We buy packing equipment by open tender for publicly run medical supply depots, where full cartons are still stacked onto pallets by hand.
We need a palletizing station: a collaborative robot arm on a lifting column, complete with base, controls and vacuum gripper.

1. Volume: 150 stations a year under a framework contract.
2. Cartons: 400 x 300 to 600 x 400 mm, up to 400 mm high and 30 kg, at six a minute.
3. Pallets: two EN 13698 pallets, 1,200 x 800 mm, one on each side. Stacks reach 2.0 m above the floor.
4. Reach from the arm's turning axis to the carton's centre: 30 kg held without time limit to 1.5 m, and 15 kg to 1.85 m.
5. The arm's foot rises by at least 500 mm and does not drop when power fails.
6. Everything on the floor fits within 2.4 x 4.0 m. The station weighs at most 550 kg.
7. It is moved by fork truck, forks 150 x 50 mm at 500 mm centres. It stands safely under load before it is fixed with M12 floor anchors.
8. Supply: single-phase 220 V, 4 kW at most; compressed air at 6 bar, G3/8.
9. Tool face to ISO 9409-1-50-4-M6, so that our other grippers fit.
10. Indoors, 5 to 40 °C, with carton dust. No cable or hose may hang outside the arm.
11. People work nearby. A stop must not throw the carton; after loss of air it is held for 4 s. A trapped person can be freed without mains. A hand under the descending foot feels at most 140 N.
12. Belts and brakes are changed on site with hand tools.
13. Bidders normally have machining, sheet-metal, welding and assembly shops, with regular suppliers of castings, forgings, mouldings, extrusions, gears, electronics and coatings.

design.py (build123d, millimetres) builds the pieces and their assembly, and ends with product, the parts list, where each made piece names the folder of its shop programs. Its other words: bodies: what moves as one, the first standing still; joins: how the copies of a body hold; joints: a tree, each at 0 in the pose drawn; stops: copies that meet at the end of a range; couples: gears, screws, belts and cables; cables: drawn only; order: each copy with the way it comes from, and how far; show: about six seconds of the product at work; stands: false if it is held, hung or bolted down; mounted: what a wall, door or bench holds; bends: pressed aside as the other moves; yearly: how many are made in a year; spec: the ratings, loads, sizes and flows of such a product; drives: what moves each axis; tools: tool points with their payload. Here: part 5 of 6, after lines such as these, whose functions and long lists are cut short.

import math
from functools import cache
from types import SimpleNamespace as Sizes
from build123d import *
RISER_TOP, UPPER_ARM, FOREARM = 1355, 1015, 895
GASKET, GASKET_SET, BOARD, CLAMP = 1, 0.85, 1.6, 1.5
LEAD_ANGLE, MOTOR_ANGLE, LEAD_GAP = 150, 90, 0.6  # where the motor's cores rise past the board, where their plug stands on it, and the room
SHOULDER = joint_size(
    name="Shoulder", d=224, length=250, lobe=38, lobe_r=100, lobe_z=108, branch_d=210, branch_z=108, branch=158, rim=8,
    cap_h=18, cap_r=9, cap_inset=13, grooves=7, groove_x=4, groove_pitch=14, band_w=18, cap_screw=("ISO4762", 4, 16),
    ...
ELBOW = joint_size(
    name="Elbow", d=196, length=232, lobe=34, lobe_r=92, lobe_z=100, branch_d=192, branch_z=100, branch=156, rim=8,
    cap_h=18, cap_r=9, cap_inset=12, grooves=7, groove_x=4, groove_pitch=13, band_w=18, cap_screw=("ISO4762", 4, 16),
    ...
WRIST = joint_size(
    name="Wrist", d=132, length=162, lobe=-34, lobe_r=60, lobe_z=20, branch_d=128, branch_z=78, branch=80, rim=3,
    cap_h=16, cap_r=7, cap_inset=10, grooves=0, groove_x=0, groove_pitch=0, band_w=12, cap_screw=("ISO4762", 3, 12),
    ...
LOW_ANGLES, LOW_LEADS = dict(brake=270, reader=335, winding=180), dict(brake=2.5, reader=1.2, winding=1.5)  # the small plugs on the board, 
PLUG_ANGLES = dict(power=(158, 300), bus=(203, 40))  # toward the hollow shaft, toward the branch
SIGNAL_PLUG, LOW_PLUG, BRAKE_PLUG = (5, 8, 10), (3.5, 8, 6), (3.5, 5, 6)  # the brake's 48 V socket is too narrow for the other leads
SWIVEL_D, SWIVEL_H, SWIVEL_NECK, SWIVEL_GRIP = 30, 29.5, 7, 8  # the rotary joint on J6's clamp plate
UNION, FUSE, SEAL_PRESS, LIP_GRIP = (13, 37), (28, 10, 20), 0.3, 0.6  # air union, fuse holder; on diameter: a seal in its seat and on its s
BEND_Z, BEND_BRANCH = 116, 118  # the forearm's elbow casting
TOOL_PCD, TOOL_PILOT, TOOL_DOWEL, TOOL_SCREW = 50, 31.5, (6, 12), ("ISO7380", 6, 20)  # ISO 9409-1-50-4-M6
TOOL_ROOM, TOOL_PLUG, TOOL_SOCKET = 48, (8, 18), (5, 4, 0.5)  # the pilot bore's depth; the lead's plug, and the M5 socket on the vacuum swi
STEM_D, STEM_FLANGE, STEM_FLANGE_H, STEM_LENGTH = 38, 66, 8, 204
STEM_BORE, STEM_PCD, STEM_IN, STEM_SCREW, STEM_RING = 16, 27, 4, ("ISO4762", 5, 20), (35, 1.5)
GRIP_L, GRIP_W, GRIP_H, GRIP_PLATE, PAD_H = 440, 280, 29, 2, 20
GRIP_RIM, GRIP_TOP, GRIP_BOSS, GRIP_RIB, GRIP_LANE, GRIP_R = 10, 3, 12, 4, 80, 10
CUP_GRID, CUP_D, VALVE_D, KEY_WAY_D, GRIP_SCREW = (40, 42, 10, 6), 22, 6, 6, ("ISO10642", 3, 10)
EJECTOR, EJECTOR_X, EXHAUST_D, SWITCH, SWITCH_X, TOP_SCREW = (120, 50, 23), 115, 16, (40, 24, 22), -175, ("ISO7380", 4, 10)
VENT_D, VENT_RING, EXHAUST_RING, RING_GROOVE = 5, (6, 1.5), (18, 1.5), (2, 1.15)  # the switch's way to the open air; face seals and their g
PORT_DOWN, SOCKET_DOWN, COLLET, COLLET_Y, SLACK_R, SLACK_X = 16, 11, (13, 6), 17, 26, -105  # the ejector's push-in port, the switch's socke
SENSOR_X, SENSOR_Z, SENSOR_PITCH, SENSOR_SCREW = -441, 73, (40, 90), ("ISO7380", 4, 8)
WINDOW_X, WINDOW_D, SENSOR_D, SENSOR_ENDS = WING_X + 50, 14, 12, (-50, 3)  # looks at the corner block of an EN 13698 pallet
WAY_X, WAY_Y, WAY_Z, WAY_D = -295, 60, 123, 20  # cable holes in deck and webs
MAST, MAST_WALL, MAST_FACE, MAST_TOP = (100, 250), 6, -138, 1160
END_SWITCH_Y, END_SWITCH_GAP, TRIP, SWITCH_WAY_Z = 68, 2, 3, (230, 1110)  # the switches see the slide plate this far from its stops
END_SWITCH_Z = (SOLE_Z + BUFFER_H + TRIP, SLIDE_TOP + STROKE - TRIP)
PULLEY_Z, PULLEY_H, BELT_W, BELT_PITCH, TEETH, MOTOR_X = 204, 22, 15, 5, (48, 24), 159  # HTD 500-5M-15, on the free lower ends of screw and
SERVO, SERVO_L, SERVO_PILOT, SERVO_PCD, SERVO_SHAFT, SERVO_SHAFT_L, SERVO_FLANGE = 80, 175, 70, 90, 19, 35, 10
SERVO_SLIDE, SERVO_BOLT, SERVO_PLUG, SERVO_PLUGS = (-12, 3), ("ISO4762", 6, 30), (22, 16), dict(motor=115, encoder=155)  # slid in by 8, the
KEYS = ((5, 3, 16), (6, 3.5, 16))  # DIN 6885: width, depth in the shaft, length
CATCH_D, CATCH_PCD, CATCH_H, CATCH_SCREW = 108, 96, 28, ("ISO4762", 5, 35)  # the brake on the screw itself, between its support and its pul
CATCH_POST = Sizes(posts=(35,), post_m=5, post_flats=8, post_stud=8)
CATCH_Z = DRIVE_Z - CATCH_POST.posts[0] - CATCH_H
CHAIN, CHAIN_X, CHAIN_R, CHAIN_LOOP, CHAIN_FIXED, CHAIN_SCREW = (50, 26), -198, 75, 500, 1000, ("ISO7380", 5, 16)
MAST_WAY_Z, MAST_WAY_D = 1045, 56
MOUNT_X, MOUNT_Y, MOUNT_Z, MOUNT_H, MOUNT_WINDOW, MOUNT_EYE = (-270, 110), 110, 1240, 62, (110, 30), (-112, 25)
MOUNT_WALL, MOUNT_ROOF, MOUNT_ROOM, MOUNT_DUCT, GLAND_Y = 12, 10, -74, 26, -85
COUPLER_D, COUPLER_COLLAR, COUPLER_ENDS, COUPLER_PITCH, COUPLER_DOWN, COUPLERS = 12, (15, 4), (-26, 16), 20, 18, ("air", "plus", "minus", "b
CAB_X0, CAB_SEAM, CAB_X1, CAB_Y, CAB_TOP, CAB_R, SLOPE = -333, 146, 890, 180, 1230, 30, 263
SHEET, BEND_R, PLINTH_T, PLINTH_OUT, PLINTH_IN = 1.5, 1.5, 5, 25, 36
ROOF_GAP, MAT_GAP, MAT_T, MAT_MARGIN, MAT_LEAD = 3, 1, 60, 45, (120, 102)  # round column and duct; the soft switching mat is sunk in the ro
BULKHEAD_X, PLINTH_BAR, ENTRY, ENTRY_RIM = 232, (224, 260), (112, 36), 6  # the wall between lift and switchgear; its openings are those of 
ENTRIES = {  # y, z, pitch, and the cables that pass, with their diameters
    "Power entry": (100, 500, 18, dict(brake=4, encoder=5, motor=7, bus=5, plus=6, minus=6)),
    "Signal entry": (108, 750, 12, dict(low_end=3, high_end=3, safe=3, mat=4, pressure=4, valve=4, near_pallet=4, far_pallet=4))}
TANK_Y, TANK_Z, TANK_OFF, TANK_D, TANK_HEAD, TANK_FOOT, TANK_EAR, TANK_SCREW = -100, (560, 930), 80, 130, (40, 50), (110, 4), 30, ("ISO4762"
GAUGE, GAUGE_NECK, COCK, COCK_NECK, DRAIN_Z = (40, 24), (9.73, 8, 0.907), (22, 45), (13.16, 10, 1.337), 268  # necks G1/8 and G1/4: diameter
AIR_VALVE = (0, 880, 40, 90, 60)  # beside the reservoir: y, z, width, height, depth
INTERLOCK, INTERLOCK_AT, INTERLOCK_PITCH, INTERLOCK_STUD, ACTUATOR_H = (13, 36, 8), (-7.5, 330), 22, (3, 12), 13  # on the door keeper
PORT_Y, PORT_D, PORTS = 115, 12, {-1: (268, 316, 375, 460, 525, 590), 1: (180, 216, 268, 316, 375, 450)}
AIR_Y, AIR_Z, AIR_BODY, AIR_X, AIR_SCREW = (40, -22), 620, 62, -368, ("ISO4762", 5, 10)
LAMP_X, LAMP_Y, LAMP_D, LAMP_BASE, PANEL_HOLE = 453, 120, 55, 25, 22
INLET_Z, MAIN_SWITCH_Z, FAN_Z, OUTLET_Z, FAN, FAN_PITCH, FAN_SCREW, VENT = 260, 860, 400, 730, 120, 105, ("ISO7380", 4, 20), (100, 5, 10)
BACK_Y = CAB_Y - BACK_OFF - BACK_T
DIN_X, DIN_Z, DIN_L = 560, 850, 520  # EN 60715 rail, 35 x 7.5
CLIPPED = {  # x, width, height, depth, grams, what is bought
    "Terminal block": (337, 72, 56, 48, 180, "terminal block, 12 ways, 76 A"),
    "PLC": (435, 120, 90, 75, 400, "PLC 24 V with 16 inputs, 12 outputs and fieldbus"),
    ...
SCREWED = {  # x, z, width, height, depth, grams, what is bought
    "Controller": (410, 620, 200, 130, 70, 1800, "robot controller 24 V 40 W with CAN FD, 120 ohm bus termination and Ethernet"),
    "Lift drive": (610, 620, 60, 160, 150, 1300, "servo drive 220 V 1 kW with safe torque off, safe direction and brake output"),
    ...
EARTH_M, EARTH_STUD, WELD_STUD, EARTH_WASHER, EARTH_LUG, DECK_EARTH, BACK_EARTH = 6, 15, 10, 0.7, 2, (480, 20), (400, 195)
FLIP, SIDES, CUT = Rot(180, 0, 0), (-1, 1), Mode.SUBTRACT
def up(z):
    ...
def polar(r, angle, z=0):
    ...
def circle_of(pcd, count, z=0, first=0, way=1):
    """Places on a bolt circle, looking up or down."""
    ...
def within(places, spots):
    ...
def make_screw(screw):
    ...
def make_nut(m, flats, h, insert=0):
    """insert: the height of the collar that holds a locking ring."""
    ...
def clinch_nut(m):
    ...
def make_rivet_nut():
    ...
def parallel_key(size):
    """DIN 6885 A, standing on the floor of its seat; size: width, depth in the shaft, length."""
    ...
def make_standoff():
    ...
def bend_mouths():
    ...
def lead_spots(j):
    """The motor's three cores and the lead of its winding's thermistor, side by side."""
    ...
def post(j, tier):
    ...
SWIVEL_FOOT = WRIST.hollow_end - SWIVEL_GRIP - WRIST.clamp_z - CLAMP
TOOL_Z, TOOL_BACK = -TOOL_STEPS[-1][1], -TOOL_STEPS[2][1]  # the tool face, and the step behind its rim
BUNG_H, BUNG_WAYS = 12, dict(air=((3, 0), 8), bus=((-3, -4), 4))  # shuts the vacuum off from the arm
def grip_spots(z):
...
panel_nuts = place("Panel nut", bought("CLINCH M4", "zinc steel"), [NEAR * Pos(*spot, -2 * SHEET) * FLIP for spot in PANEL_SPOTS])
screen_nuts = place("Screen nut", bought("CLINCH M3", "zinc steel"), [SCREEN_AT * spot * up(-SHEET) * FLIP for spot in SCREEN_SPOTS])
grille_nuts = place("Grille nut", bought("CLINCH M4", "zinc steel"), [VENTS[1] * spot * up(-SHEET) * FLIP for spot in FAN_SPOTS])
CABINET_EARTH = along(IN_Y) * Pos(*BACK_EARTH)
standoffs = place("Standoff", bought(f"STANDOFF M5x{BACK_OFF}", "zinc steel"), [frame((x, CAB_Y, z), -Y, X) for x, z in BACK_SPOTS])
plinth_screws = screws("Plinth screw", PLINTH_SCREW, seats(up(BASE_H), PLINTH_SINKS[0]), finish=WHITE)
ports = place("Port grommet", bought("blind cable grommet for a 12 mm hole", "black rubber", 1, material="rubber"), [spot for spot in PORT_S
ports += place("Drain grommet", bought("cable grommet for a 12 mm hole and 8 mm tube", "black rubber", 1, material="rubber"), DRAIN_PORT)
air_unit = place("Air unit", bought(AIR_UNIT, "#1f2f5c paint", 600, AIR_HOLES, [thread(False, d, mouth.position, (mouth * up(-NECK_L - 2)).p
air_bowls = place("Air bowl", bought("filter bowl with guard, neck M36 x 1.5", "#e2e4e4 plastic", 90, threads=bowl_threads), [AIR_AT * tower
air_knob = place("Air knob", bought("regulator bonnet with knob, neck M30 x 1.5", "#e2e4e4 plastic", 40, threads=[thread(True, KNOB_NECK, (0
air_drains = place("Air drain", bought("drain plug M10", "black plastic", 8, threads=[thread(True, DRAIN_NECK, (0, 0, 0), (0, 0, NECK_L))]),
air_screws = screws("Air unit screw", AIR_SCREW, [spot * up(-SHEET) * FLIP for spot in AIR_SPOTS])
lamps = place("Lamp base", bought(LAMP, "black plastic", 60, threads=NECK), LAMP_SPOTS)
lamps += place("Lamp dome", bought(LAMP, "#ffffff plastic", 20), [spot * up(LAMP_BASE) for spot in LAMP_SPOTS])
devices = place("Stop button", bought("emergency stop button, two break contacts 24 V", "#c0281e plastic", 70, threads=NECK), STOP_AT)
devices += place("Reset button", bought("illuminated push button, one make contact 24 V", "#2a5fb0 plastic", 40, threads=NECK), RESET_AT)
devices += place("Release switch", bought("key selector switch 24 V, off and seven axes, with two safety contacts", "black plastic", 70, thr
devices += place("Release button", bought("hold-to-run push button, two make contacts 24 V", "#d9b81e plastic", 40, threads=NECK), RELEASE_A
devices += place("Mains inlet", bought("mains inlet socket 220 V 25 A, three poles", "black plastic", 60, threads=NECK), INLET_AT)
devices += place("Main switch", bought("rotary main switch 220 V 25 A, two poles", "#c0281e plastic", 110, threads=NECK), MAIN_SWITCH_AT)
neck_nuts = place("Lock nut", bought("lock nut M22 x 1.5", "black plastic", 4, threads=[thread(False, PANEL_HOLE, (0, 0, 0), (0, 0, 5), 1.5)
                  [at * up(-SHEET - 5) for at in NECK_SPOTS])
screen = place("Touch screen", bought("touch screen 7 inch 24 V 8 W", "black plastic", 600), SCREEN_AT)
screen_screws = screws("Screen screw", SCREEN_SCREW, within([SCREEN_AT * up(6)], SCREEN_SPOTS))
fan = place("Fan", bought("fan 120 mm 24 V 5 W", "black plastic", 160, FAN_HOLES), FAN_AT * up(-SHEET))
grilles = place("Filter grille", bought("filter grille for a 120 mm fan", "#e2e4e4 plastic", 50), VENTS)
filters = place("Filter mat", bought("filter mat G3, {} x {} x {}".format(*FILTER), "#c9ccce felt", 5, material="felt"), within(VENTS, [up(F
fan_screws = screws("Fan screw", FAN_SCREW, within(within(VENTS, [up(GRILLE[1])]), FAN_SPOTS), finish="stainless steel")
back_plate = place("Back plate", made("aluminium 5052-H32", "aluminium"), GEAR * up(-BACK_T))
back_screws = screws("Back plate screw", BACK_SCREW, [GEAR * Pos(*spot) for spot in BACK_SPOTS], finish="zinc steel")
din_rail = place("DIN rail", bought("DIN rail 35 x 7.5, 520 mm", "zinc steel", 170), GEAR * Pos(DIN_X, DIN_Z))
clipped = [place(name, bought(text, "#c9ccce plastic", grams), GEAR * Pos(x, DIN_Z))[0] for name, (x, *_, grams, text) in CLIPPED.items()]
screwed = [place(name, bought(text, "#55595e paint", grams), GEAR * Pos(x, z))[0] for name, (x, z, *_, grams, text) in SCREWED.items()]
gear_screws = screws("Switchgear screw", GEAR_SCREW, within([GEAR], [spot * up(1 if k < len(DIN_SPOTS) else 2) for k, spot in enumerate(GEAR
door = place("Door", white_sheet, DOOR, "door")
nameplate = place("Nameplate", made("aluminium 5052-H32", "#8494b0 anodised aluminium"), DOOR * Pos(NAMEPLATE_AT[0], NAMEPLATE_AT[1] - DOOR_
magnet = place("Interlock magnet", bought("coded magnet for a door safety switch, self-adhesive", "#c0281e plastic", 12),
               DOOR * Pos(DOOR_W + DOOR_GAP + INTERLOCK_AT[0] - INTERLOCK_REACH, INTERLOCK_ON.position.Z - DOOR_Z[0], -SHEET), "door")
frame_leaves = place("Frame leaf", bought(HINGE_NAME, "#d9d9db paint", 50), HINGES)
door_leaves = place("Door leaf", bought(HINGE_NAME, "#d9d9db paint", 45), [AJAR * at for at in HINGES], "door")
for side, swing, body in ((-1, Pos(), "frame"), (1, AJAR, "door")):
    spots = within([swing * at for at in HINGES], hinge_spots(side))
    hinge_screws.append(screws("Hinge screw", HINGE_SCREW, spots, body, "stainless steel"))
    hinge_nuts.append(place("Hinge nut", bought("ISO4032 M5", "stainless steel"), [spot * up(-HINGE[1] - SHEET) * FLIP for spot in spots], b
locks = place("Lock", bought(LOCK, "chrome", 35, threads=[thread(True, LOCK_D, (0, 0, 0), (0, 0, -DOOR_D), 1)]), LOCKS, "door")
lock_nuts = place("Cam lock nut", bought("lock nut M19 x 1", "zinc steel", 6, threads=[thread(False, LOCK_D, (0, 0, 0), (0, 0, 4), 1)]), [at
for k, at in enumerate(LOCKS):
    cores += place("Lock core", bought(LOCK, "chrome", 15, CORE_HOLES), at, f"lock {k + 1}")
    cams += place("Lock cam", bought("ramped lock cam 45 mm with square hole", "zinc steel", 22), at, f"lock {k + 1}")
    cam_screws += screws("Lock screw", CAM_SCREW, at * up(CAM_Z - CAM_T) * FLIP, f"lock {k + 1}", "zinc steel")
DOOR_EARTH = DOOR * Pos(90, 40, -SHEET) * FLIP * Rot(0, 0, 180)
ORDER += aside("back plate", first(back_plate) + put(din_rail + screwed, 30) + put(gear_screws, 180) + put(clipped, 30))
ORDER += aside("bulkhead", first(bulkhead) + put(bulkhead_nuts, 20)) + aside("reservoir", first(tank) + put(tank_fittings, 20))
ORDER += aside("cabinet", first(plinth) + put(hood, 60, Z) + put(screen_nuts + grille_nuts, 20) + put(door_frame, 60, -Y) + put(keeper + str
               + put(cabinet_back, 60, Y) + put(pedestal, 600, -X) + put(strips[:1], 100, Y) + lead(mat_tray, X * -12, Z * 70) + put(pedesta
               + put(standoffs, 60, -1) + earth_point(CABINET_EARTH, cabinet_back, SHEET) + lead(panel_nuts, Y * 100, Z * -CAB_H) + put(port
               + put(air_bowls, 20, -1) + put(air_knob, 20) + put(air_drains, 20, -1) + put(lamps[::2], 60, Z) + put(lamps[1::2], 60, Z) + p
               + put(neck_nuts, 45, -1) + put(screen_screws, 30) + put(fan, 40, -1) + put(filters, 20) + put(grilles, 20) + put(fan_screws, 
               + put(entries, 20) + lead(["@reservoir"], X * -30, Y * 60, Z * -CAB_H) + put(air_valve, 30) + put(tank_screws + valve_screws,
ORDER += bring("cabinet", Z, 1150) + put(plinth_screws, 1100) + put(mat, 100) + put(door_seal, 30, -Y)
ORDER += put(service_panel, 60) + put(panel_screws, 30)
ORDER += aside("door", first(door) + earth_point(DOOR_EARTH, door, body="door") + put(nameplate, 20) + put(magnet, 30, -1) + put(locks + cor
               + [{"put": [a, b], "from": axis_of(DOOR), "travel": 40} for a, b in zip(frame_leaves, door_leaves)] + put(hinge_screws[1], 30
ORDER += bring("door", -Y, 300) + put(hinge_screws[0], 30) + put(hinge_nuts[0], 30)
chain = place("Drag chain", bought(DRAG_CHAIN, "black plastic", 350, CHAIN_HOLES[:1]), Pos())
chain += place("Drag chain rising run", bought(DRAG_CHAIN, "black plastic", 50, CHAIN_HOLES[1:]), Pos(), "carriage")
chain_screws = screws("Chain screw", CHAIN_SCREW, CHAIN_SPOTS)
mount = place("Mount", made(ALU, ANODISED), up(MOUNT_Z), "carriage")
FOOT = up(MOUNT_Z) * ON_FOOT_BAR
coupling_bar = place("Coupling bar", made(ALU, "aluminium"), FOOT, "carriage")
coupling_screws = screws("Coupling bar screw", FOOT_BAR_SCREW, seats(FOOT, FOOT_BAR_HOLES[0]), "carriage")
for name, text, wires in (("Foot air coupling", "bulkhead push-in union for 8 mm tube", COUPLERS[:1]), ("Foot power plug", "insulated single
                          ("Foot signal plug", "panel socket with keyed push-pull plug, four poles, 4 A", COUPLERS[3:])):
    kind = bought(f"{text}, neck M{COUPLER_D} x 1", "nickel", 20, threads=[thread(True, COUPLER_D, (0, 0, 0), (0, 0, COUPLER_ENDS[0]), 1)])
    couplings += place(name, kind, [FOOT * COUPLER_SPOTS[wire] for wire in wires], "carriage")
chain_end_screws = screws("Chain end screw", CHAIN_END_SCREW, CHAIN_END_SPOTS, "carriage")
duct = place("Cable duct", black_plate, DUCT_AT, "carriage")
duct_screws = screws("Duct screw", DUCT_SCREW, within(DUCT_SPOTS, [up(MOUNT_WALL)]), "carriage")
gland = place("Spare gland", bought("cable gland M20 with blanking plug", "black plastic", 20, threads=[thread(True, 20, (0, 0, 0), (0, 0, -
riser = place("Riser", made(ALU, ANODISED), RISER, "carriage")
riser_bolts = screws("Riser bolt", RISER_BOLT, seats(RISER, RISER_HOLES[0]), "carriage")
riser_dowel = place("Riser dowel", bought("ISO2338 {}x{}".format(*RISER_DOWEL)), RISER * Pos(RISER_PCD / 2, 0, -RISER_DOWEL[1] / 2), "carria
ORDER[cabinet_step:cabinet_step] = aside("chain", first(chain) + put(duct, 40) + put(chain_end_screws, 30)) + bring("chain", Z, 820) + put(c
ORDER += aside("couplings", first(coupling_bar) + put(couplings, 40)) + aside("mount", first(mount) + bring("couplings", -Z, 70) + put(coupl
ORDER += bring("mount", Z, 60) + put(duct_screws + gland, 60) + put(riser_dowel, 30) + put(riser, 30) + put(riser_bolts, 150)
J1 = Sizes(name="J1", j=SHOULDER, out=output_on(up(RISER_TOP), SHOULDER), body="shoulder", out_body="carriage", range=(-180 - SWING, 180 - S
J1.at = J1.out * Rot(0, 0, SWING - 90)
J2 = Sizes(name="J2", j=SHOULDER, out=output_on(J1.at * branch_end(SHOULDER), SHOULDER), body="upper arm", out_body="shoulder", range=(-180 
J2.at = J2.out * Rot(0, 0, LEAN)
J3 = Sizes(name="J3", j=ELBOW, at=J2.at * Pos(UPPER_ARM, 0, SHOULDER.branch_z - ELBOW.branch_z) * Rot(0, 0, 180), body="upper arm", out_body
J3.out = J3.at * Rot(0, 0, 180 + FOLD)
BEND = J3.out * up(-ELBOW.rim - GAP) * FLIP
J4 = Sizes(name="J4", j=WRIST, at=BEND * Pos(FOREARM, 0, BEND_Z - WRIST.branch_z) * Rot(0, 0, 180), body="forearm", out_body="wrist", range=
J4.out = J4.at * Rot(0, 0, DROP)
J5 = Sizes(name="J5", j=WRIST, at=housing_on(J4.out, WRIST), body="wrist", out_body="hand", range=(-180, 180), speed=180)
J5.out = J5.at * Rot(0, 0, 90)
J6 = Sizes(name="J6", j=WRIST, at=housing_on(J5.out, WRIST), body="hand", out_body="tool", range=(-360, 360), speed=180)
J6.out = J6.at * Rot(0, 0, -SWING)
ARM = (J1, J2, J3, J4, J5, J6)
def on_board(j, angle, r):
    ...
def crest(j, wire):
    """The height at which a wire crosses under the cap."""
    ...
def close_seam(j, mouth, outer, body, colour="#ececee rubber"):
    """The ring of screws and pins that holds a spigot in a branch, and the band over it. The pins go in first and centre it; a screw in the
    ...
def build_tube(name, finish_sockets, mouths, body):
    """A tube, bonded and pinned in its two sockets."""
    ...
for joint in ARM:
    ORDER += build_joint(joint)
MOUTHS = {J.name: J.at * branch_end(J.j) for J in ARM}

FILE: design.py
BEND_IN, BEND_OUT = within([BEND], bend_mouths())
bend = place("Forearm bend", made("aluminium A356", WHITE), BEND, "forearm")
ORDER += build_tube("Upper tube", ("shoulder", "elbow"), (MOUTHS["J2"], MOUTHS["J3"]), "upper arm") + build_tube("Forearm tube", ("forearm", "wrist"), (BEND_OUT, MOUTHS["J4"]), "forearm")
ORDER += bring("J1", Z, 60) + close_seam(SHOULDER, up(RISER_TOP), riser[0], "carriage", "#141414 rubber")
SEAMS = {J.name: (J.j, MOUTHS[J.name], J.shell[0], J.body) for J in ARM}
for group, way, seam in (("J2", 1, SEAMS["J1"]), ("Upper tube", 1, SEAMS["J2"]), ("J3", -1, SEAMS["J3"]), (None, -1, (ELBOW, BEND_IN, bend[0], "forearm")),
                         ("Forearm tube", 1, (ELBOW, BEND_OUT, bend[0], "forearm")), ("J4", -1, SEAMS["J4"]), ("J5", -1, SEAMS["J5"]), ("J6", -1, SEAMS["J6"])):
    ORDER += (bring(group, Plane(seam[1]).z_dir * way, 80) if group else put(bend, 80)) + close_seam(*seam)

FUSE_AT = J3.at * up(crest(ELBOW, "plus")) * Rot(0, 0, PLUG_ANGLES["power"][0]) * Pos(ELBOW.plug_r / 2 + 2, -ELBOW.power_pins[0] / 2)
ORDER += put(place("Wrist fuse", bought("in-line holder with blade fuse 30 A 58 V", "black plastic", 12), FUSE_AT, J3.body), 40)
for joint in ARM:
    ORDER += joint.closing

# The gripper
STEM = J6.out * up(TOOL_Z)
GRIP = STEM * up(-STEM_LENGTH)
EJECTOR_AT, SWITCH_AT = [GRIP * Pos(x, 0, -GRIP_TOP) for x in (EJECTOR_X, SWITCH_X)]
tool_dowel = place("Tool dowel", bought("ISO2338 {}x{}".format(*TOOL_DOWEL)), STEM * Pos(TOOL_PCD / 2, 0, -TOOL_DOWEL[1] / 2), "tool")
stem = place("Stem", made(ALU, ANODISED), STEM, "tool")
bung = place("Stem bung", bought("slit rubber sealing insert 16 mm for leads of 8 and 4", "black rubber", material="rubber"), STEM, "tool")
tool_screws = screws("Tool screw", TOOL_SCREW, within([STEM], circle_of(TOOL_PCD, 4, -STEM_FLANGE_H, 45, -1)), "tool")
grip_body = place("Gripper body", made(ALU, ANODISED), GRIP, "tool")
stem_screws = screws("Stem screw", STEM_SCREW, within([GRIP], circle_of(STEM_PCD, 4, -GRIP_BOSS, 45, -1)), "tool")
ejector = place("Ejector", bought("multistage vacuum ejector with silencer, filter, non-return valve and normally shut vent valve 12 V, 6 bar, 300 l/min", "#55595e plastic", 320, EJECTOR_HOLES), EJECTOR_AT, "tool")
socket_thread = thread(True, TOOL_SOCKET[0], SWITCH_SOCKET.position, (SWITCH_SOCKET * up(TOOL_SOCKET[1])).position, TOOL_SOCKET[2])
vacuum_switch = place("Vacuum switch", bought("vacuum switch 12 V with CAN, 120 ohm bus termination, one valve output and a piped reference port, 0 to -100 kPa", "#55595e plastic", 30, SWITCH_HOLES, [socket_thread]), SWITCH_AT, "tool")
top_screws = screws("Ejector screw", TOP_SCREW, within([GRIP], TOP_SPOTS), "tool")
stem_ring = place("Stem ring", bought("ORING {}x{}".format(*STEM_RING), "black rubber"), GRIP * up(STEM_RING[1] / 2 - STEM_IN), "tool")
face_rings = [place(name, bought("ORING {}x{}".format(*size), "black rubber"), GRIP * Pos(x, 0, -GRIP_TOP - RING_GROOVE[1] / 2), "tool")[0]
              for name, size, x in (("Exhaust ring", EXHAUST_RING, EJECTOR_X + EXHAUST_X), ("Vent ring", VENT_RING, SWITCH_X))]
plug_thread = thread(False, TOOL_SOCKET[0], (0, 0, 0), (0, 0, TOOL_SOCKET[1] + 1), TOOL_SOCKET[2])
tool_plug = place("Tool plug", bought("keyed cable plug M5, four poles", "nickel", 5, threads=[plug_thread]), SWITCH_AT * SWITCH_SOCKET, "tool")
GRIP_FACE = GRIP * up(-GRIP_H - GASKET_SET - GRIP_PLATE)
grip_gasket = place("Gripper gasket", made("silicone", "#181818 rubber"), GRIP_FACE * up(GRIP_PLATE), "tool")
valves = place("Check valve", bought(f"self-closing vacuum check valve, push-in for a {VALVE_D} mm hole", "black rubber", 0.5, material="rubber"), within([GRIP_FACE], CUPS), "tool")
grip_plate = place("Gripper plate", made("aluminium 5052-H32", ANODISED), GRIP_FACE, "tool")
grip_screws = screws("Gripper screw", GRIP_SCREW, within([GRIP_FACE], grip_spots(0)), "tool")
grip_pad = place("Gripper pad", made("foam", "#181818 foam"), GRIP_FACE * up(-PAD_H), "tool")
join("press", tool_dowel, J6.flange)
join("press", bung, stem)
join("glue", grip_pad, grip_plate)
join("snap", valves, grip_plate)
ORDER += put(tool_dowel, 20, -1) + aside("stem", first(stem) + put(bung, 30)) + bring("stem", -Z, 30) + put(tool_screws, 230) + aside("gripper", first(grip_body) + put(face_rings, 40, -1) + put(ejector + vacuum_switch, 40, -1) + put(top_screws, 30) + put(stem_ring, 20)) + bring("gripper", -Z, 40)
ORDER += put(stem_screws, 50) + lead(tool_plug, Plane(GRIP).x_dir * 10, Z * -40) + put(grip_gasket, 30, -1) + put(grip_plate, 30, -1) + put(grip_screws, 30) + put(valves, 30, -1) + put(grip_pad, 30, -1)

# ---------------------------------------------------------------- cables
BUNDLE = dict(air=(0, 0.48), plus=(100, 0.7), minus=(155, 0.7), safe=(197, 0.76), bus=(240, 0.66))  # in a hollow shaft: angle, share of its radius
LANE = dict(air=0, plus=-1.8, minus=-1, bus=1, safe=1.6)  # side by side past the board's edge
SHEATH = dict(air="#3a7fd0 plastic", plus="#b02018 rubber", minus="black rubber", bus="#6b3fa0 rubber", safe="#d9b81e rubber")
GREY, MAINS, EARTH, PARTED = "grey rubber", "black rubber", "#9fbf2a rubber", None


def cable(d, finish, *corners_):
    """Straight runs between corners (body, point) or (body, point, radius), joined by bends of over three diameters."""
    way = [(c[0], Vector(c[1]), c[2] if len(c) > 2 else 3.15 * d) for c in corners_]
    through = [(*way[0][:2], (way[1][1] - way[0][1]).normalized())]
    for (_, a, _), (body, b, r), (_, c, _) in zip(way, way[1:], way[2:]):
        u, v = (b - a).normalized(), (c - b).normalized()
        half = math.radians(u.get_angle(v)) / 2
        if half < 0.03:
            through.append((body, b, (u + v).normalized()))
            continue
        lead, sag = r * math.tan(half), r / math.cos(half) - r
        arc = [(body, b - u * lead, u), (body, b + (v - u).normalized() * sag, (u + v).normalized()), (body, b + v * lead, v)]
        through += [p for p in (arc if half > 0.4 else arc[::2]) if (p[1] - through[-1][1]).dot(through[-1][2]) > 0.5]
    if (way[-1][1] - through[-1][1]).dot(through[-1][2]) < 0.5:
        through.pop()
    through.append((*way[-1][:2], (way[-1][1] - way[-2][1]).normalized()))
    return {"d": d, "finish": finish, "through": [[body, [round(v, 2) for v in p], [round(v, 4) for v in t]] for body, p, t in through]}


def lengths(d, finish, *corners_):
    """A run that is parted at its unions or its fuse."""
    cuts = [-1, *[k for k, corner in enumerate(corners_) if corner is PARTED], len(corners_)]
    return [cable(d, finish, *corners_[a + 1:b]) for a, b in zip(cuts, cuts[1:])]


def on(body, at, *points):
    return [(body, (at * Pos(*point)).position) for point in points]


def fixed(*points):
    return on("frame", Pos(), *points)


def in_bore(j, wire):
    angle, share = BUNDLE[wire]
    return tuple(polar(share * j.hollow_bore / 2, angle))[:2]


def from_plug(J, wire, side):
    """Out of the plug toward the hollow shaft (0) or the branch (1). The power plugs are entered from the side."""
    j, high = J.j, crest(J.j, wire) - J.j.board_z - BOARD
    if wire in ("bus", "safe"):
        y = dict(bus=1.6, safe=-2.5)[wire] * (-1 if side else 1)
        return on(J.body, J.at * on_board(j, PLUG_ANGLES["bus"][side], j.bus_r), (0, y, SIGNAL_PLUG[2]), (0, y, high))
    half, y, slant = j.power_plug[0] / 2, dict(plus=-1, minus=1)[wire] * j.power_pins[0] / 2, 1.6 * j.wires[wire]
    way = [(-half, y)] if not side else [(0, y + half)] if wire == "minus" else [(-half, y), (-half - slant, y + slant)]
    return on(J.body, J.at * on_board(j, PLUG_ANGLES["power"][side], j.plug_r), *[(*point, high) for point in way])


def over_edge(J, d, finish, start, rise, plug):
    """A lead from below that passes the board's edge and loops down into its plug on top, with slack for the fingers; plug: its mouth."""
    j = J.j
    top = plug.Z + 3.15 * d + 1
    return cable(d, finish, *on(J.body, J.at, *start, (rise.X, rise.Y, j.reader_z - 2 * d if len(start) > 1 else start[0][2]), (rise.X, rise.Y, top), (plug.X, plug.Y, top), tuple(plug)))


def through_fuse(wire):
    return [*on(J3.body, FUSE_AT, (FUSE[0] / 2, 0, 0)), PARTED, *on(J3.body, FUSE_AT, (-FUSE[0] / 2, 0, 0))] if wire == "plus" else []


def down_shaft(J, wire):
    j, spot = J.j, in_bore(J.j, wire)
    return on(J.body, J.at, (*spot, crest(j, wire)), (*spot, j.clamp_z - 4)) + on(J.out_body, J.out, (*spot, j.hollow_z + 12), (*spot, j.hollow_z + 4))


def down_branch(J, wire):
    j, (high, side) = J.j, in_bore(J.j, wire)
    x, y = j.way_down[0], LANE[wire] * j.way_down[1]
    leg = on(J.body, J.at, (x, y, min(j.branch_z + high + 52, j.clamp_z - UNION[1] - 3))) if wire != "air" else [*on(J.body, J.union, (0, 0, 0)), PARTED, *on(J.body, J.union, (0, 0, -UNION[1]))]
    return on(J.body, J.at, (x, y, crest(j, wire))) + leg + on(J.body, J.at, (x, -side, j.branch_z + high)) + ([] if j is WRIST else on(J.body, J.at, (j.branch - 10, -side, j.branch_z + high)))


def round_bend(wire):
    x, y = in_bore(ELBOW, wire)
    return [(*on("forearm", BEND, (x, -y, BEND_Z + x))[0], 50)]


def through_bung(wire):
    """Tube and lead hang from the rotary joint in one length; the stem slides over them, and the slit bung closes round them."""
    return on("tool", STEM, *[(*BUNG_WAYS[wire][0], depth) for depth in (4, -BUNG_H - 4)])


def through_swivel(wire):
    """Into the fixed half of J6's rotary joint, and out of the turning half: nothing twists beyond it."""
    side, spot = polar(SWIVEL_D / 2, 0 if wire == "air" else PLUG_ANGLES["bus"][0], crest(WRIST, wire)), in_bore(WRIST, wire)
    return [*on(J6.body, J6.at, tuple(side)), PARTED, *on("tool", J6.out, (*spot, WRIST.clamp_z + CLAMP + SWIVEL_FOOT), (*spot, WRIST.hollow_z + 4))]


def up_lift(wire):
    """From behind the bulkhead through mast, drag chain and duct to its coupling in the mount, and from there to the foot of J1."""
    lane, high = dict(air=(-15, 10), plus=(-6, 19), minus=(2, 38), bus=(10, 28), safe=(16, 46))[wire]
    (x, y), leg, z, bottom, coupling = in_bore(SHOULDER, wire), CHAIN_X + lane, MAST_WAY_Z + lane * 0.9, CHAIN_LOOP - CHAIN_R, FOOT * COUPLER_SPOTS[wire]
    (back, front), (_, at_y, at_z) = COUPLER_ENDS, coupling.position
    loop = [(*corner, CHAIN_R) for corner in fixed((leg, -CHAIN_R, bottom), (leg, CHAIN_R, bottom))]
    return (fixed((RISE_X - lane, NEAR_Y, z), (leg, NEAR_Y, z), (leg, -CHAIN_R, z), (leg, -CHAIN_R, CHAIN_FIXED - 50)) + loop
            + on("carriage", Pos(), (leg, CHAIN_R, MOUNT_Z - 20), (leg, CHAIN_R, at_z), (leg, at_y, at_z)) + on("carriage", coupling, (0, 0, back)) + [PARTED]
            + on("carriage", coupling, (0, 0, front), (0, 0, front + 15)) + on("carriage", up(MOUNT_Z), (MOUNT_ROOM - 10, y, high), (x, y, high)))


def terminal(name, side, x, out=25):
    """A terminal on the top (1) or the underside (-1) of a unit on the back plate."""
    middle, z, h = (CLIPPED[name][0], DIN_Z, CLIPPED[name][2]) if name in CLIPPED else (*SCREWED[name][:2], SCREWED[name][3])
    return middle + x, BACK_Y - out, z + side * h / 2


def leave(start, z):
    return [start, (*start[:2], z)]


def link(d, finish, start, z, end):
    return cable(d, finish, *fixed(*leave(start, z), *leave(end, z)[::-1]))


def from_lug(at, body="frame", out=38):
    return on(body, at, *[(x, 0, EARTH_WASHER + EARTH_LUG) for x in (21.5, out)])


def behind(at, depth, *more):
    """From the back of a device in the cabinet's skin."""
    return [tuple((at * Pos(*point)).position) for point in ((*more, 0, 0)[:2] + (-depth,), (*more, 0, 0)[:2] + (-depth - 36,))]


WAYS = {way: (y + off, z, d) for name, (y, z, *_) in ENTRIES.items() for way, off, d in entry_ways(name)}


def through_bulkhead(way, name, side, x, to_x):
    """From a unit's terminal straight through the cable's own hole in an entry plate."""
    y, z, _ = WAYS[way]
    return [*leave(terminal(name, side, x, BACK_Y - y), z), (to_x, y, z)]


def field(way, finish, start, to_x, *points):
    """A cable from the back plate to something on the lift's side."""
    return cable(WAYS[way][2], finish, *fixed(*through_bulkhead(way, *start, to_x), *points))


NEAR_Y, FAR_Y, RISE_X, RISE_Y, TOP_DUCT, MID_DUCT, LOW_DUCT = -155, 150, 190, 45, 950, 745, 505
TANK_X, VALVE_X, VALVE_ENDS = BULKHEAD_X - TANK_OFF, RISE_X + 15, [AIR_VALVE[1] + s * AIR_VALVE[3] / 2 for s in SIDES]
FEEDS = dict(plus=("Shunt", -1, 10), minus=("Shunt", -1, 25), safe=("Safety relay", -1, -18), bus=("Controller", -1, -60), air=None)
CABLES, AIR_WAY = [], []
for wire, source in FEEDS.items():
    climb = up_lift(wire)
    x, _, top = climb[0][1]
    feed = [*through_bulkhead(wire, *source, x), (x, RISE_Y, WAYS[wire][1] + 170), (x, RISE_Y, top)] if source else leave((x, AIR_VALVE[0], VALVE_ENDS[1]), top)
    runs = [(fixed(*feed) + climb + down_shaft(J1, wire)[::-1], None, (J1, 0)),
            (down_branch(J1, wire) + down_shaft(J2, wire)[::-1], (J1, 1), (J2, 0)),
            (down_branch(J2, wire) + down_branch(J3, wire)[::-1], (J2, 1), (J3, 1)),
            (through_fuse(wire) + down_shaft(J3, wire) + round_bend(wire) + on("forearm", MOUTHS["J4"], (*in_bore(WRIST, wire), 10)) + down_branch(J4, wire)[::-1], (J3, 0), (J4, 1)),
            (down_shaft(J4, wire) + down_branch(J5, wire)[::-1], (J4, 0), (J5, 1)),
            (down_shaft(J5, wire) + down_branch(J6, wire)[::-1], (J5, 0), (J6, 1))]
    for run, start, (end, side) in runs:
        if wire == "air":
            AIR_WAY += run
        else:
            CABLES += lengths(end.j.wires[wire], SHEATH[wire], *(from_plug(start[0], wire, start[1]) if start else []), *run, *from_plug(end, wire, side)[::-1])
# Both are plugged in the gripper's middle lane, which lies open to the fingers until the plate goes on; the tube has a service loop, and the lead a bight.
TUBE_Z, LEAD_Z, SWITCH_FACE = -GRIP_TOP - PORT_DOWN - 3, -GRIP_TOP - SOCKET_DOWN, SWITCH_X + SWITCH[0] / 2
CABLES += lengths(WRIST.wires["air"], SHEATH["air"], *AIR_WAY, *through_swivel("air"), *through_bung("air"),
                  *on("tool", GRIP, (3.1, 1.6, 30), (3.1, 1.6, TUBE_Z), (-36, 0, TUBE_Z), (-68, -SLACK_R, TUBE_Z), (SLACK_X, -SLACK_R, TUBE_Z), (SLACK_X, SLACK_R, TUBE_Z), (-20, SLACK_R, TUBE_Z)),
                  *on("tool", EJECTOR_AT * EJECTOR_PORT, (0, 0, 25), (0, 0, COLLET[1])))
CABLES += lengths(WRIST.wires["bus"], SHEATH["bus"], *from_plug(J6, "bus", 0), *through_swivel("bus"), *through_bung("bus"),
                  *on("tool", GRIP, (2, -5.3, 30), (2, -5, TUBE_Z - 3), (2, -30.5, TUBE_Z - 3), (-60, -30.5, LEAD_Z), (SLACK_X, 0, LEAD_Z), (SWITCH_FACE + TOOL_PLUG[1], 0, LEAD_Z)))
CABLES += [cable(1.6, finish, *on("tool", GRIP * up(LEAD_Z - z), (SWITCH_FACE, -9, 0), (SLACK_X, -34, 0), (25, -34, 0), (EJECTOR_X - EJECTOR[0] / 2, -18, 0)))
           for finish, z in (("red rubber", 0), ("black rubber", 2))]
for joint in ARM:
    j = joint.j
    edge, low = j.board_d / 2 + j.lead_d + 1, {name: (on_board(j, angle, j.low_plug_r) * up(LOW_PLUG[2])).position for name, angle in LOW_ANGLES.items()}
    for k, spot in enumerate(lead_spots(j)):
        start = [tuple((spot * Pos(j.lead_r, 0, z)).position) for z in (j.stack_end + j.coil, j.back_z + 2 * j.lead_d)]
        if k < 3:
            pole = on_board(j, MOTOR_ANGLE, j.motor_r) * Pos(0, (1 - k) * j.motor_pins[0], j.motor_plug[2])
            CABLES.append(over_edge(joint, j.lead_d, "#d97a1e rubber", start, (spot * Pos(edge, 0)).position, pole.position))
        else:
            CABLES.append(over_edge(joint, LOW_LEADS["winding"], GREY, start, polar(edge, LOW_ANGLES["winding"]), low["winding"]))
    starts = dict(brake=[tuple(polar(j.low_plug_r, LOW_ANGLES["brake"], j.back_z + j.brake_h + z)) for z in (0, 5)], reader=[tuple(polar(j.ring_d / 2 + 2, LOW_ANGLES["reader"], j.reader_z + BOARD / 2))])
    CABLES += [over_edge(joint, LOW_LEADS[name], GREY, start, polar(edge, LOW_ANGLES[name]), low[name]) for name, start in starts.items()]

# Mains, 220 V 18 A in 2.5 mm2 behind a C20: inlet, main switch, breaker; from there the logic supply behind its C4 and, through both contactors, the arm supply and, behind its C10, the lift drive.
#   The controller holds arm and lift together to the station's 4 kW, so the joints do not all give full torque at full speed at once.
# Earth runs from the inlet to the bar on the back plate, and from there to the studs of cabinet, door and base; the lift motor has its own in its lead.
# 24 V 15 A from the logic supply, through the buffer battery, which keeps it up for 20 minutes without mains, to the terminal block: PLC, controller, screen, safety relay, enable supply,
#   contactor coils, lift drive with its two brakes and end switches, fan, lamps, valve and sensors.
# 48 V 62 A from the arm supply, which limits that current and shuts down on a short, through the link contactor and past the shunt: 10 mm2 to the couplings in the mount, 120 A plugs to J1, J2 and J3,
#   and past a 30 A fuse 4 mm2 and 50 A plugs to the wrist, from board to board. Each pole has its own plug, which passes the hollow shafts beside the other leads.
#   90 A and 24 A are the motors' peak phase currents, which each bridge makes from the link for a few seconds; their orange cores are 6 and 1.5 mm2.
# 48 V 1.8 A, the yellow enable lead with two cores: from the enable supply, through a 2.5 A fuse and two contacts of the safety relay for each core, to every board's bus plug.
#   One core alone feeds the board's gate drivers and processor, the other alone its brake (24 V, pulsed, behind a 1 A fuse). Neither is joined to the link, so a falling arm cannot keep them alive.
#   Both return by the link's minus, which is never switched, and from there by a black lead to the enable supply.
# Each board reads its encoder (5 V) and the thermistors of winding and bridge, and stops the arm when either is too hot; the violet CAN bus runs from the controller to the vacuum switch, and has 120 ohm in each of the two.
# The grey and yellow cables in the cabinet have two to six cores, and carry their own returns.
# The lift drive has the motor with its brake, the screw's brake, the encoder and both end switches; the PLC has lamps, valve, pressure switch, pallet sensors and the release switch's choice of axis.
# J6's board feeds the vacuum switch (12 V) through the rotary joint, and the switch works the ejector's vent valve by a red and a black lead.
# Stop button, door switch and the site's guard stop in category 1. The safety relay tells the controller at once, which slows the carton on its path at 5 m/s2: 150 N against the cups' 310, and 0.7 s from full speed. On the way down near full load it brakes at 0.9 m/s2, in 0.78 s.
#   After 0.8 s the delayed contacts cut the enable lead, so that all six bridges go dead and their brakes close, open the lift drive's torque-off inputs and brake supply, and drop all three contactors.
#   A loss of mains is braked on the same ramp, into the shunt. Nothing starts again until the contactors have opened and reset is pressed.
# The mat has an input of its own. It stops the arm likewise and the lift at once, but leaves the mains contactors in; while it is pressed, holding reset lets the lift creep upward only, under the drive's safe direction.
#   The lift creeps over its last 100 mm, and runs on 6 mm with a brake delay of 50 ms: a hand sinks 11 mm into the foam, under 100 N. From full speed it runs on 26 mm, within the mat's 35.
# Freeing a person, without drive power or mains: with all three contactors open, the key chooses one axis, and while the release button is held the relay closes the enable lead or the lift's brake supply.
#   That one brake opens and the link is pushed away by hand; its drive shorts the winding above a creep, so that it cannot drop. On the lift it is the motor's:
#   the current of the screw's brake passes the third pole of the first mains contactor, and so stays cut. A flat ratchet spanner winds the screw up against its own shut brake, with 11 N m.
# Air, 6 bar: air unit, reservoir, valve, and an 8 mm tube to the ejector, parted in the mount and at a union under each cap. The bistable valve stays open through a stop.
#   If the supply fails, the pressure switch has the carton set down on the reservoir's 5 s of air; the ejector's non-return valve keeps the chamber shut if the tube fails.
#   Behind the service panel, the reservoir's own gauge shows what is stored, and the cock under it lets air and condensate out through a front port.
# The site's gate switches or scanners, which a 30 kg carton calls for, come in through the ports and are left out
CABLES += [
    cable(8, MAINS, *fixed(*behind(INLET_AT, 38, -5), *behind(MAIN_SWITCH_AT, 38, -5)[::-1])),
    cable(8, MAINS, *fixed(behind(MAIN_SWITCH_AT, 38, 5)[0], (CLIPPED["Breaker"][0], 5, MAIN_SWITCH_Z), (CLIPPED["Breaker"][0], 5, TOP_DUCT), *leave(terminal("Breaker", 1, 0), TOP_DUCT)[::-1])),
    cable(4, EARTH, *fixed(behind(INLET_AT, 38, 5)[0], (780, 5, INLET_Z), (780, BACK_Y - 10, 245), *leave(terminal("Earth bar", -1, 4, 10), 245)[::-1])),
    cable(4, EARTH, *fixed(*leave(terminal("Earth bar", -1, -2, 10), 215), (448, IN_Y - 10, 195)), *from_lug(CABINET_EARTH)[::-1]),
    cable(4, EARTH, *fixed(*leave(terminal("Earth bar", 1, -12, 10), 370), (438, 80, 370), (480, 80, 190)), *from_lug(BASE_EARTH, out=60)[::-1]),
    cable(4, EARTH, *fixed(*leave(terminal("Earth bar", 1, -20, 10), 385), (430, 60, 385), (400, -60, 300), (300, -110, 210)), *from_lug(DOOR_EARTH, "door")[::-1]),
    link(8, MAINS, terminal("Breaker", -1, 8), MID_DUCT + 30, terminal("Second contactor", -1, -5)),
    link(8, MAINS, terminal("Second contactor", 1, 0), TOP_DUCT - 20, terminal("Contactor", 1, 0)),
    link(7, MAINS, terminal("Contactor", -1, 5, 58), MID_DUCT + 20, terminal("Lift breaker", -1, 0, 35)),
    cable(7, MAINS, *fixed(*leave(terminal("Lift breaker", 1, 0, 35), TOP_DUCT - 15), *leave(terminal("Lift drive", 1, 24, 124), TOP_DUCT - 15)[::-1])),
    cable(8, MAINS, *fixed(terminal("Contactor", -1, -10, 28), terminal("Arm supply", 1, 10, 28))),
    link(8, MAINS, terminal("Breaker", -1, -8, 12), MID_DUCT + 12, terminal("Logic breaker", -1, 0, 12)),
    link(5, MAINS, terminal("Logic breaker", 1, 0, 45), TOP_DUCT, terminal("Logic supply", 1, 0, 45)),
    link(6, SHEATH["plus"], terminal("Arm supply", 1, -120, 30), LOW_DUCT - 20, terminal("Link contactor", 1, 15, 30)),
    link(6, SHEATH["plus"], terminal("Link contactor", 1, -15, 10), LOW_DUCT, terminal("Shunt", -1, -25, 10)),
    link(6, SHEATH["minus"], terminal("Arm supply", 1, -30, 46), LOW_DUCT - 18, terminal("Shunt", -1, -10, 46)),
    link(5, GREY, terminal("Terminal block", -1, -7, 20), MID_DUCT + 45, terminal("Buffer battery", 1, -30, 80)),
    link(4, GREY, terminal("Terminal block", -1, 25, 32), MID_DUCT - 20, terminal("Enable supply", 1, -10, 32)),
    link(3, SHEATH["safe"], terminal("Enable supply", 1, 6, 44), MID_DUCT - 20, terminal("Enable fuse", -1, 0, 38)),
    link(3, SHEATH["safe"], terminal("Enable fuse", 1, 0, 38), TOP_DUCT - 30, terminal("Safety relay", 1, -11, 38)),
    link(4, SHEATH["safe"], terminal("Safety relay", -1, 0, 40), MID_DUCT - 10, terminal("Lift drive", 1, -10, 70)),
    link(4, SHEATH["safe"], terminal("Safety relay", -1, -10, 26), MID_DUCT + 5, terminal("Controller", 1, 85, 26)),
    cable(3, GREY, *fixed(*leave(terminal("Safety relay", -1, -18, 50), MID_DUCT - 8), (530, BACK_Y - 50, MID_DUCT - 8), (530, BACK_Y - 50, LOW_DUCT + 22), *leave(terminal("Link contactor", 1, 0, 50), LOW_DUCT + 22)[::-1])),
    link(4, GREY, terminal("Terminal block", -1, 10, 20), MID_DUCT - 30, terminal("Lift drive", 1, -20, 20)),
    link(3, GREY, terminal("Lift drive", 1, 24, 40), MID_DUCT - 15, terminal("Contactor", -1, 0, 40)),
    cable(4, SHEATH["safe"], *fixed(*behind(RESET_AT, 38), (700, 40, TOP_DUCT + 35), *leave(terminal("Safety relay", 1, 15, 70), TOP_DUCT + 35)[::-1])),
    cable(4, SHEATH["safe"], *fixed(*behind(KEY_AT, 38, 5), *behind(RELEASE_AT, 38, -5)[::-1])),
    cable(4, SHEATH["safe"], *fixed(*behind(RELEASE_AT, 38, 5), (720, 110, TOP_DUCT + 45), *leave(terminal("Safety relay", 1, -15, 70), TOP_DUCT + 45)[::-1])),
    cable(4, GREY, *fixed(*behind(KEY_AT, 38, -5), (720, 75, TOP_DUCT + 55), *leave(terminal("PLC", 1, 55, 48), TOP_DUCT + 55)[::-1])),
    field("mat", SHEATH["safe"], ("Safety relay", -1, -12), MAT_LEAD[0], (*MAT_LEAD, CAB_TOP - MAT_T)),
    field("brake", GREY, ("Lift drive", -1, 0), 212, (212, WAYS["brake"][0], 440), *[(x, y, CATCH_Z + CATCH_H / 2) for x, y in ((212, 125), (0, 125), (0, CATCH_D / 2))]),
    field("pressure", GREY, ("PLC", -1, 0), TANK_X, (TANK_X, WAYS["pressure"][0], 1005), *leave((TANK_X, TANK_Y, TANK_Z[1] + TANK_HEAD[1]), 1005)[::-1]),
    link(4, GREY, terminal("Logic supply", 1, -10, 12), TOP_DUCT, terminal("Terminal block", 1, 0, 12)),
    link(4, GREY, terminal("Terminal block", 1, 20), TOP_DUCT - 20, terminal("PLC", 1, -45)),
    link(4, GREY, terminal("Terminal block", 1, 10, 32), TOP_DUCT - 10, terminal("Safety relay", 1, -5, 32)),
    link(4, GREY, terminal("Terminal block", -1, -20, 32), MID_DUCT - 12, terminal("Controller", 1, -60, 32)),
    link(5, SHEATH["bus"], terminal("PLC", -1, 30), MID_DUCT, terminal("Controller", 1, 20)),
    link(5, SHEATH["bus"], terminal("Controller", -1, 70, 12), LOW_DUCT + 10, terminal("Lift drive", -1, -15, 12)),
    *[link(3, GREY, terminal("Safety relay", -1, x, 18), MID_DUCT + 35 + x, terminal(name, -1, 15, 18)) for name, x in (("Contactor", 5), ("Second contactor", -5))],
    cable(4, SHEATH["safe"], *fixed(*behind(STOP_AT, 38), (720, 60, TOP_DUCT + 25), *leave(terminal("Safety relay", 1, 5, 60), TOP_DUCT + 25)[::-1])),

    cable(4, SHEATH["safe"], *on("frame", INTERLOCK_ON, *[(0, y, INTERLOCK[2] / 2) for y in (INTERLOCK[1] / 2, 60)]),
          *fixed((760, -80, 700), (660, 0, TOP_DUCT + 10), *leave(terminal("Safety relay", 1, -5, 72), TOP_DUCT + 10)[::-1])),
    cable(5, SHEATH["bus"], *fixed(*behind(SCREEN_AT, 30), (525, 20, 1000), (525, 20, MID_DUCT), *leave(terminal("Controller", 1, 60, 55), MID_DUCT)[::-1])),
    *[cable(4, GREY, *fixed(behind(spot, 38)[0], (LAMP_X, s * LAMP_Y, 1020), *leave(terminal("PLC", 1, 35 + 8 * s, 40), 1020)[::-1])) for s, spot in zip(SIDES, LAMP_SPOTS)],
    cable(4, GREY, *fixed((CAB_X1 - SHEET - 25, FAN / 2 - 2, FAN_Z), (840, FAN / 2 - 2, FAN_Z), (840, FAN / 2 - 2, MID_DUCT - 20), (700, 100, MID_DUCT - 20), *leave(terminal("Logic supply", -1, -8, 66), MID_DUCT - 20)[::-1])),
    field("valve", GREY, ("PLC", -1, -50), 212, (212, WAYS["valve"][0], AIR_VALVE[1]), (212, AIR_VALVE[2] / 2, AIR_VALVE[1])),
    *[field(way, finish, ("Lift drive", -1, x), MOTOR_X, *[(MOTOR_X, y, MOTOR_TOP + SERVO_PLUGS[way]) for y in (WAYS[way][0], SERVO / 2 + SERVO_PLUG[1])])
      for way, finish, x in (("motor", "#d97a1e rubber", 15), ("encoder", SHEATH["bus"], -10))],
    *[field(way, GREY, ("Lift drive", 1, 10 * s), run[0][0], *run, (SWITCH_WAY_X, s * FAR_Y, z), *[(x, s * END_SWITCH_Y, height) for x, height in ((SWITCH_WAY_X, z), (SWITCH_WAY_X, tail), (MAST_FACE + END_SWITCH_ENDS[0], tail))])
      for way, s, tail, z, run in zip(("low_end", "high_end"), SIDES, END_SWITCH_Z, SWITCH_WAY_Z,
                                      ([(217, 10, 690), (217, 10, 480), (217, -FAR_Y, 300), (217, -FAR_Y, 180), (-110, -FAR_Y, 180)], [(204, WAYS["high_end"][0], SWITCH_WAY_Z[1]), (130, FAR_Y, SWITCH_WAY_Z[1])]))],
    *[field(way, GREY, ("PLC", -1, -20 - 6 * s), 140, (90, FAR_Y + 8 + 4 * s, MID_DUCT + 5 * s), (WAY_X, FAR_Y + 8 + 4 * s, MID_DUCT - 5 * s), (WAY_X, s * WAY_Y, MID_DUCT - 5 * s), (WAY_X, s * WAY_Y, WAY_Z),
            (SENSOR_X, s * WAY_Y, WAY_Z), (WINDOW_X, s * 250, SENSOR_Z), (WINDOW_X, s * (WALL_Y + SENSOR_ENDS[0]), SENSOR_Z)) for way, s in zip(("near_pallet", "far_pallet"), SIDES)],
    cable(8, SHEATH["air"], *fixed((CAB_X0, AIR_MIDDLE, AIR_Z), (-275, AIR_MIDDLE, AIR_Z), (-275, NEAR_Y, AIR_Z), (-150, NEAR_Y, AIR_Z),
                                   *[(x, y, TANK_PORT_Z) for x, y in ((-150, NEAR_Y), (TANK_X, NEAR_Y), (TANK_X, TANK_Y - TANK_HEAD[0] / 2))])),
    cable(8, SHEATH["air"], *fixed((TANK_X, TANK_Y + TANK_HEAD[0] / 2, TANK_PORT_Z), *leave((TANK_X, AIR_VALVE[0], TANK_PORT_Z), 790), *leave((VALVE_X, AIR_VALVE[0], VALVE_ENDS[0]), 790)[::-1])),
    cable(8, SHEATH["air"], *fixed(*leave((TANK_X, TANK_Y, TANK_Z[0] - COCK[1]), 470), (100, NEAR_Y, 450), (-130, NEAR_Y, 420), (-250, NEAR_Y, 300), (-295, -PORT_Y, DRAIN_Z), (CAB_X0 - 3, -PORT_Y, DRAIN_Z))),
    link(3, SHEATH["minus"], terminal("Enable supply", -1, 0, 46), LOW_DUCT + 20, terminal("Arm supply", 1, -37, 46)),
]


def copies(name, piece):
    return [spot * piece for spot in PLACES[name]]


def screw_copies(name):
    return copies(name, make_screw(SCREWS[name]))


if __name__ == "__main__":
    assembly = Compound(children=[
        *copies("Deck", make_deck()),  # Deck
        *copies("Side wall", make_side_wall()),  # Side wall
        *copies("Front wall", make_front_wall()),  # Front wall
        *copies("Rear wall", make_rear_wall()),  # Rear wall
        *copies("Web", make_web()),  # Web
        *copies("Pocket roof", make_pocket_roof()),  # Pocket roof
        *copies("Wing wall", make_wing_wall()),  # Wing wall
        *copies("Beam guide", make_beam_guide()),  # Beam guide
        *copies("Pocket bar", make_pocket_bar()),  # Pocket bar
        *copies("Middle bar", make_middle_bar()),  # Middle bar
        *copies("Floor tab", make_floor_tab()),  # Floor tab
        *screw_copies("Tab screw"),  # Tab screw
        *copies("Tab nut", make_nut(8, 13, 6.8, 2.4)),  # Tab nut
        *copies("Deck nut", clinch_nut(6)),  # Deck nut
        *copies("Sensor bracket", make_sensor_bracket()),  # Sensor bracket
        *copies("Pallet sensor", make_pallet_sensor()),  # Pallet sensor
        *copies("Sensor nut", make_nut(12, 18, 6)),  # Sensor nut
        *screw_copies("Sensor screw"),  # Sensor screw
        *copies("Way grommet", way_grommet(WAY_D)),  # Way grommet
        *copies("Outrigger", make_outrigger()),  # Outrigger
        *copies("Outrigger plug", make_outrigger_plug()),  # Outrigger plug
        *copies("Outrigger pad", make_outrigger_pad()),  # Outrigger pad
        *copies("Outrigger foot", make_outrigger_foot()),  # Outrigger foot
        *screw_copies("Foot screw"),  # Foot screw
        *screw_copies("Outrigger screw"),  # Outrigger screw
        *screw_copies("Outrigger stop"),  # Outrigger stop
        *copies("Rivet nut", make_rivet_nut()),  # Rivet nut
        *copies("Earth stud", stud(EARTH_M, EARTH_STUD)),  # Earth stud
        *copies("Earth washer", make_earth_washer()),  # Earth washer
        *copies("Earth lug", make_earth_lug()),  # Earth lug
        *copies("Earth nut", make_nut(EARTH_M, 10, 5.2)),  # Earth nut
        *copies("Sole plate", make_sole_plate()),  # Sole plate
        *copies("Mast", make_mast()),  # Mast
        *copies("Rail bar", make_rail_bar()),  # Rail bar
        *copies("Stop block", make_stop_block()),  # Stop block
        *copies("Stop bar", make_stop_bar()),  # Stop bar
        *copies("Hard stop", make_hard_stop()),  # Hard stop
        *screw_copies("Base bolt"),  # Base bolt
        *copies("Buffer", make_buffer()),  # Buffer
        *copies("End switch", make_end_switch()),  # End switch
        *copies("End switch nut", make_nut(12, 18, 6)),  # End switch nut
        *copies("Switch grommet", way_grommet(WAY_D, MAST_WALL)),  # Switch grommet
        *copies("Mast grommet", way_grommet(MAST_WAY_D, MAST_WALL)),  # Mast grommet
        *copies("Rail", make_rail()),  # Rail
        *screw_copies("Rail screw"),  # Rail screw
        *copies("Rail block", make_rail_block()),  # Rail block
        *copies("Column", make_column()),  # Column
        *copies("Nut plate", make_nut_plate()),  # Nut plate
        *copies("Column head", make_column_head()),  # Column head
        *copies("Slide plate", make_slide_plate()),  # Slide plate
        *copies("Striker", make_striker()),  # Striker
        *screw_copies("Block screw"),  # Block screw
        *copies("Ball screw", make_ball_screw()),  # Ball screw
        *copies("Ball nut", make_ball_nut()),  # Ball nut
        *screw_copies("Nut screw"),  # Nut screw
        *copies("Drive plate", make_drive_plate()),  # Drive plate
        *copies("Drive post", make_drive_post()),  # Drive post
        *screw_copies("Post screw"),  # Post screw
        *copies("Support", make_support()),  # Support
        *copies("Support ring", make_support_ring()),  # Support ring
        *screw_copies("Drive screw"),  # Drive screw
        *copies("Motor plate", make_motor_plate()),  # Motor plate
        *copies("Motor post", make_motor_post()),  # Motor post
        *screw_copies("Motor post screw"),  # Motor post screw
        *copies("Lift motor", make_servo()),  # Lift motor
        *copies("Lift motor shaft", make_servo_shaft()),  # Lift motor shaft
        *screw_copies("Motor bolt"),  # Motor bolt
        *copies("Motor nut", make_nut(6, 10, 5.2, 1.8)),  # Motor nut
        *copies("Screw pulley", pulley(0)),  # Screw pulley
        *copies("Screw key", parallel_key(KEYS[0])),  # Screw key
        *screw_copies("Pulley screw"),  # Pulley screw
        *copies("Motor pulley", pulley(1)),  # Motor pulley
        *copies("Motor key", parallel_key(KEYS[1])),  # Motor key
        *copies("Belt", make_belt()),  # Belt
        *copies("Screw brake", make_screw_brake()),  # Screw brake
        *copies("Screw brake disc", make_screw_brake_disc()),  # Screw brake disc
        *copies("Screw brake post", post(CATCH_POST, 0)),  # Screw brake post
        *screw_copies("Screw brake screw"),  # Screw brake screw
        *copies("Plinth", make_plinth()),  # Plinth
        *copies("Pedestal", make_pedestal()),  # Pedestal
        *copies("Pedestal top", make_pedestal_top()),  # Pedestal top
        *copies("Hood", make_hood()),  # Hood
        *copies("Door frame", make_door_frame()),  # Door frame
        *copies("Cabinet back", make_cabinet_back()),  # Cabinet back
        *copies("Panel strip", make_panel_strip()),  # Panel strip
        *copies("Door keeper", make_door_keeper()),  # Door keeper

        *copies("Interlock", make_interlock()),  # Interlock
        *copies("Interlock stud", stud(*INTERLOCK_STUD)),  # Interlock stud
        *copies("Interlock nut", make_nut(3, 5.5, 2.4)),  # Interlock nut
        *copies("Door seal", make_door_seal()),  # Door seal
        *copies("Mat tray", make_mat_tray()),  # Mat tray
        *copies("Safety mat", make_safety_mat()),  # Safety mat
        *copies("Bulkhead", make_bulkhead()),  # Bulkhead
        *copies("Power entry", entry_plate("Power entry")),  # Power entry
        *copies("Signal entry", entry_plate("Signal entry")),  # Signal entry
        *copies("Air tank", make_air_tank()),  # Air tank
        *copies("Tank gauge", make_tank_gauge()),  # Tank gauge
        *copies("Dump valve", make_dump_valve()),  # Dump valve
        *screw_copies("Air tank screw"),  # Air tank screw
        *copies("Air valve", screwed_unit(AIR_VALVE)),  # Air valve
        *screw_copies("Air valve screw"),  # Air valve screw
        *copies("Air tank nut", clinch_nut(6)),  # Air tank nut
        *copies("Air valve nut", clinch_nut(4)),  # Air valve nut
        *copies("Service panel", make_service_panel()),  # Service panel
        *screw_copies("Panel screw"),  # Panel screw
        *copies("Panel nut", clinch_nut(4)),  # Panel nut
        *copies("Screen nut", clinch_nut(3)),  # Screen nut
        *copies("Grille nut", clinch_nut(4)),  # Grille nut
        *copies("Standoff", make_standoff()),  # Standoff
        *screw_copies("Plinth screw"),  # Plinth screw
        *copies("Port grommet", port_grommet()),  # Port grommet
        *copies("Drain grommet", port_grommet(8)),  # Drain grommet
        *copies("Air unit", make_air_unit()),  # Air unit
        *copies("Air bowl", make_air_bowl()),  # Air bowl
        *copies("Air knob", make_air_knob()),  # Air knob
        *copies("Air drain", make_air_drain()),  # Air drain
        *screw_copies("Air unit screw"),  # Air unit screw
        *copies("Lamp base", panel_device((LAMP_D, 0, LAMP_BASE))),  # Lamp base
        *copies("Lamp dome", make_lamp_dome()),  # Lamp dome
        *copies("Stop button", panel_device((29, 0, 12), (40, 12, 26))),  # Stop button
        *copies("Reset button", panel_device((29, 0, 10), (22, 10, 13))),  # Reset button
        *copies("Release switch", panel_device((29, 0, 12), (18, 12, 22))),  # Release switch
        *copies("Release button", panel_device((29, 0, 10), (22, 10, 13))),  # Release button
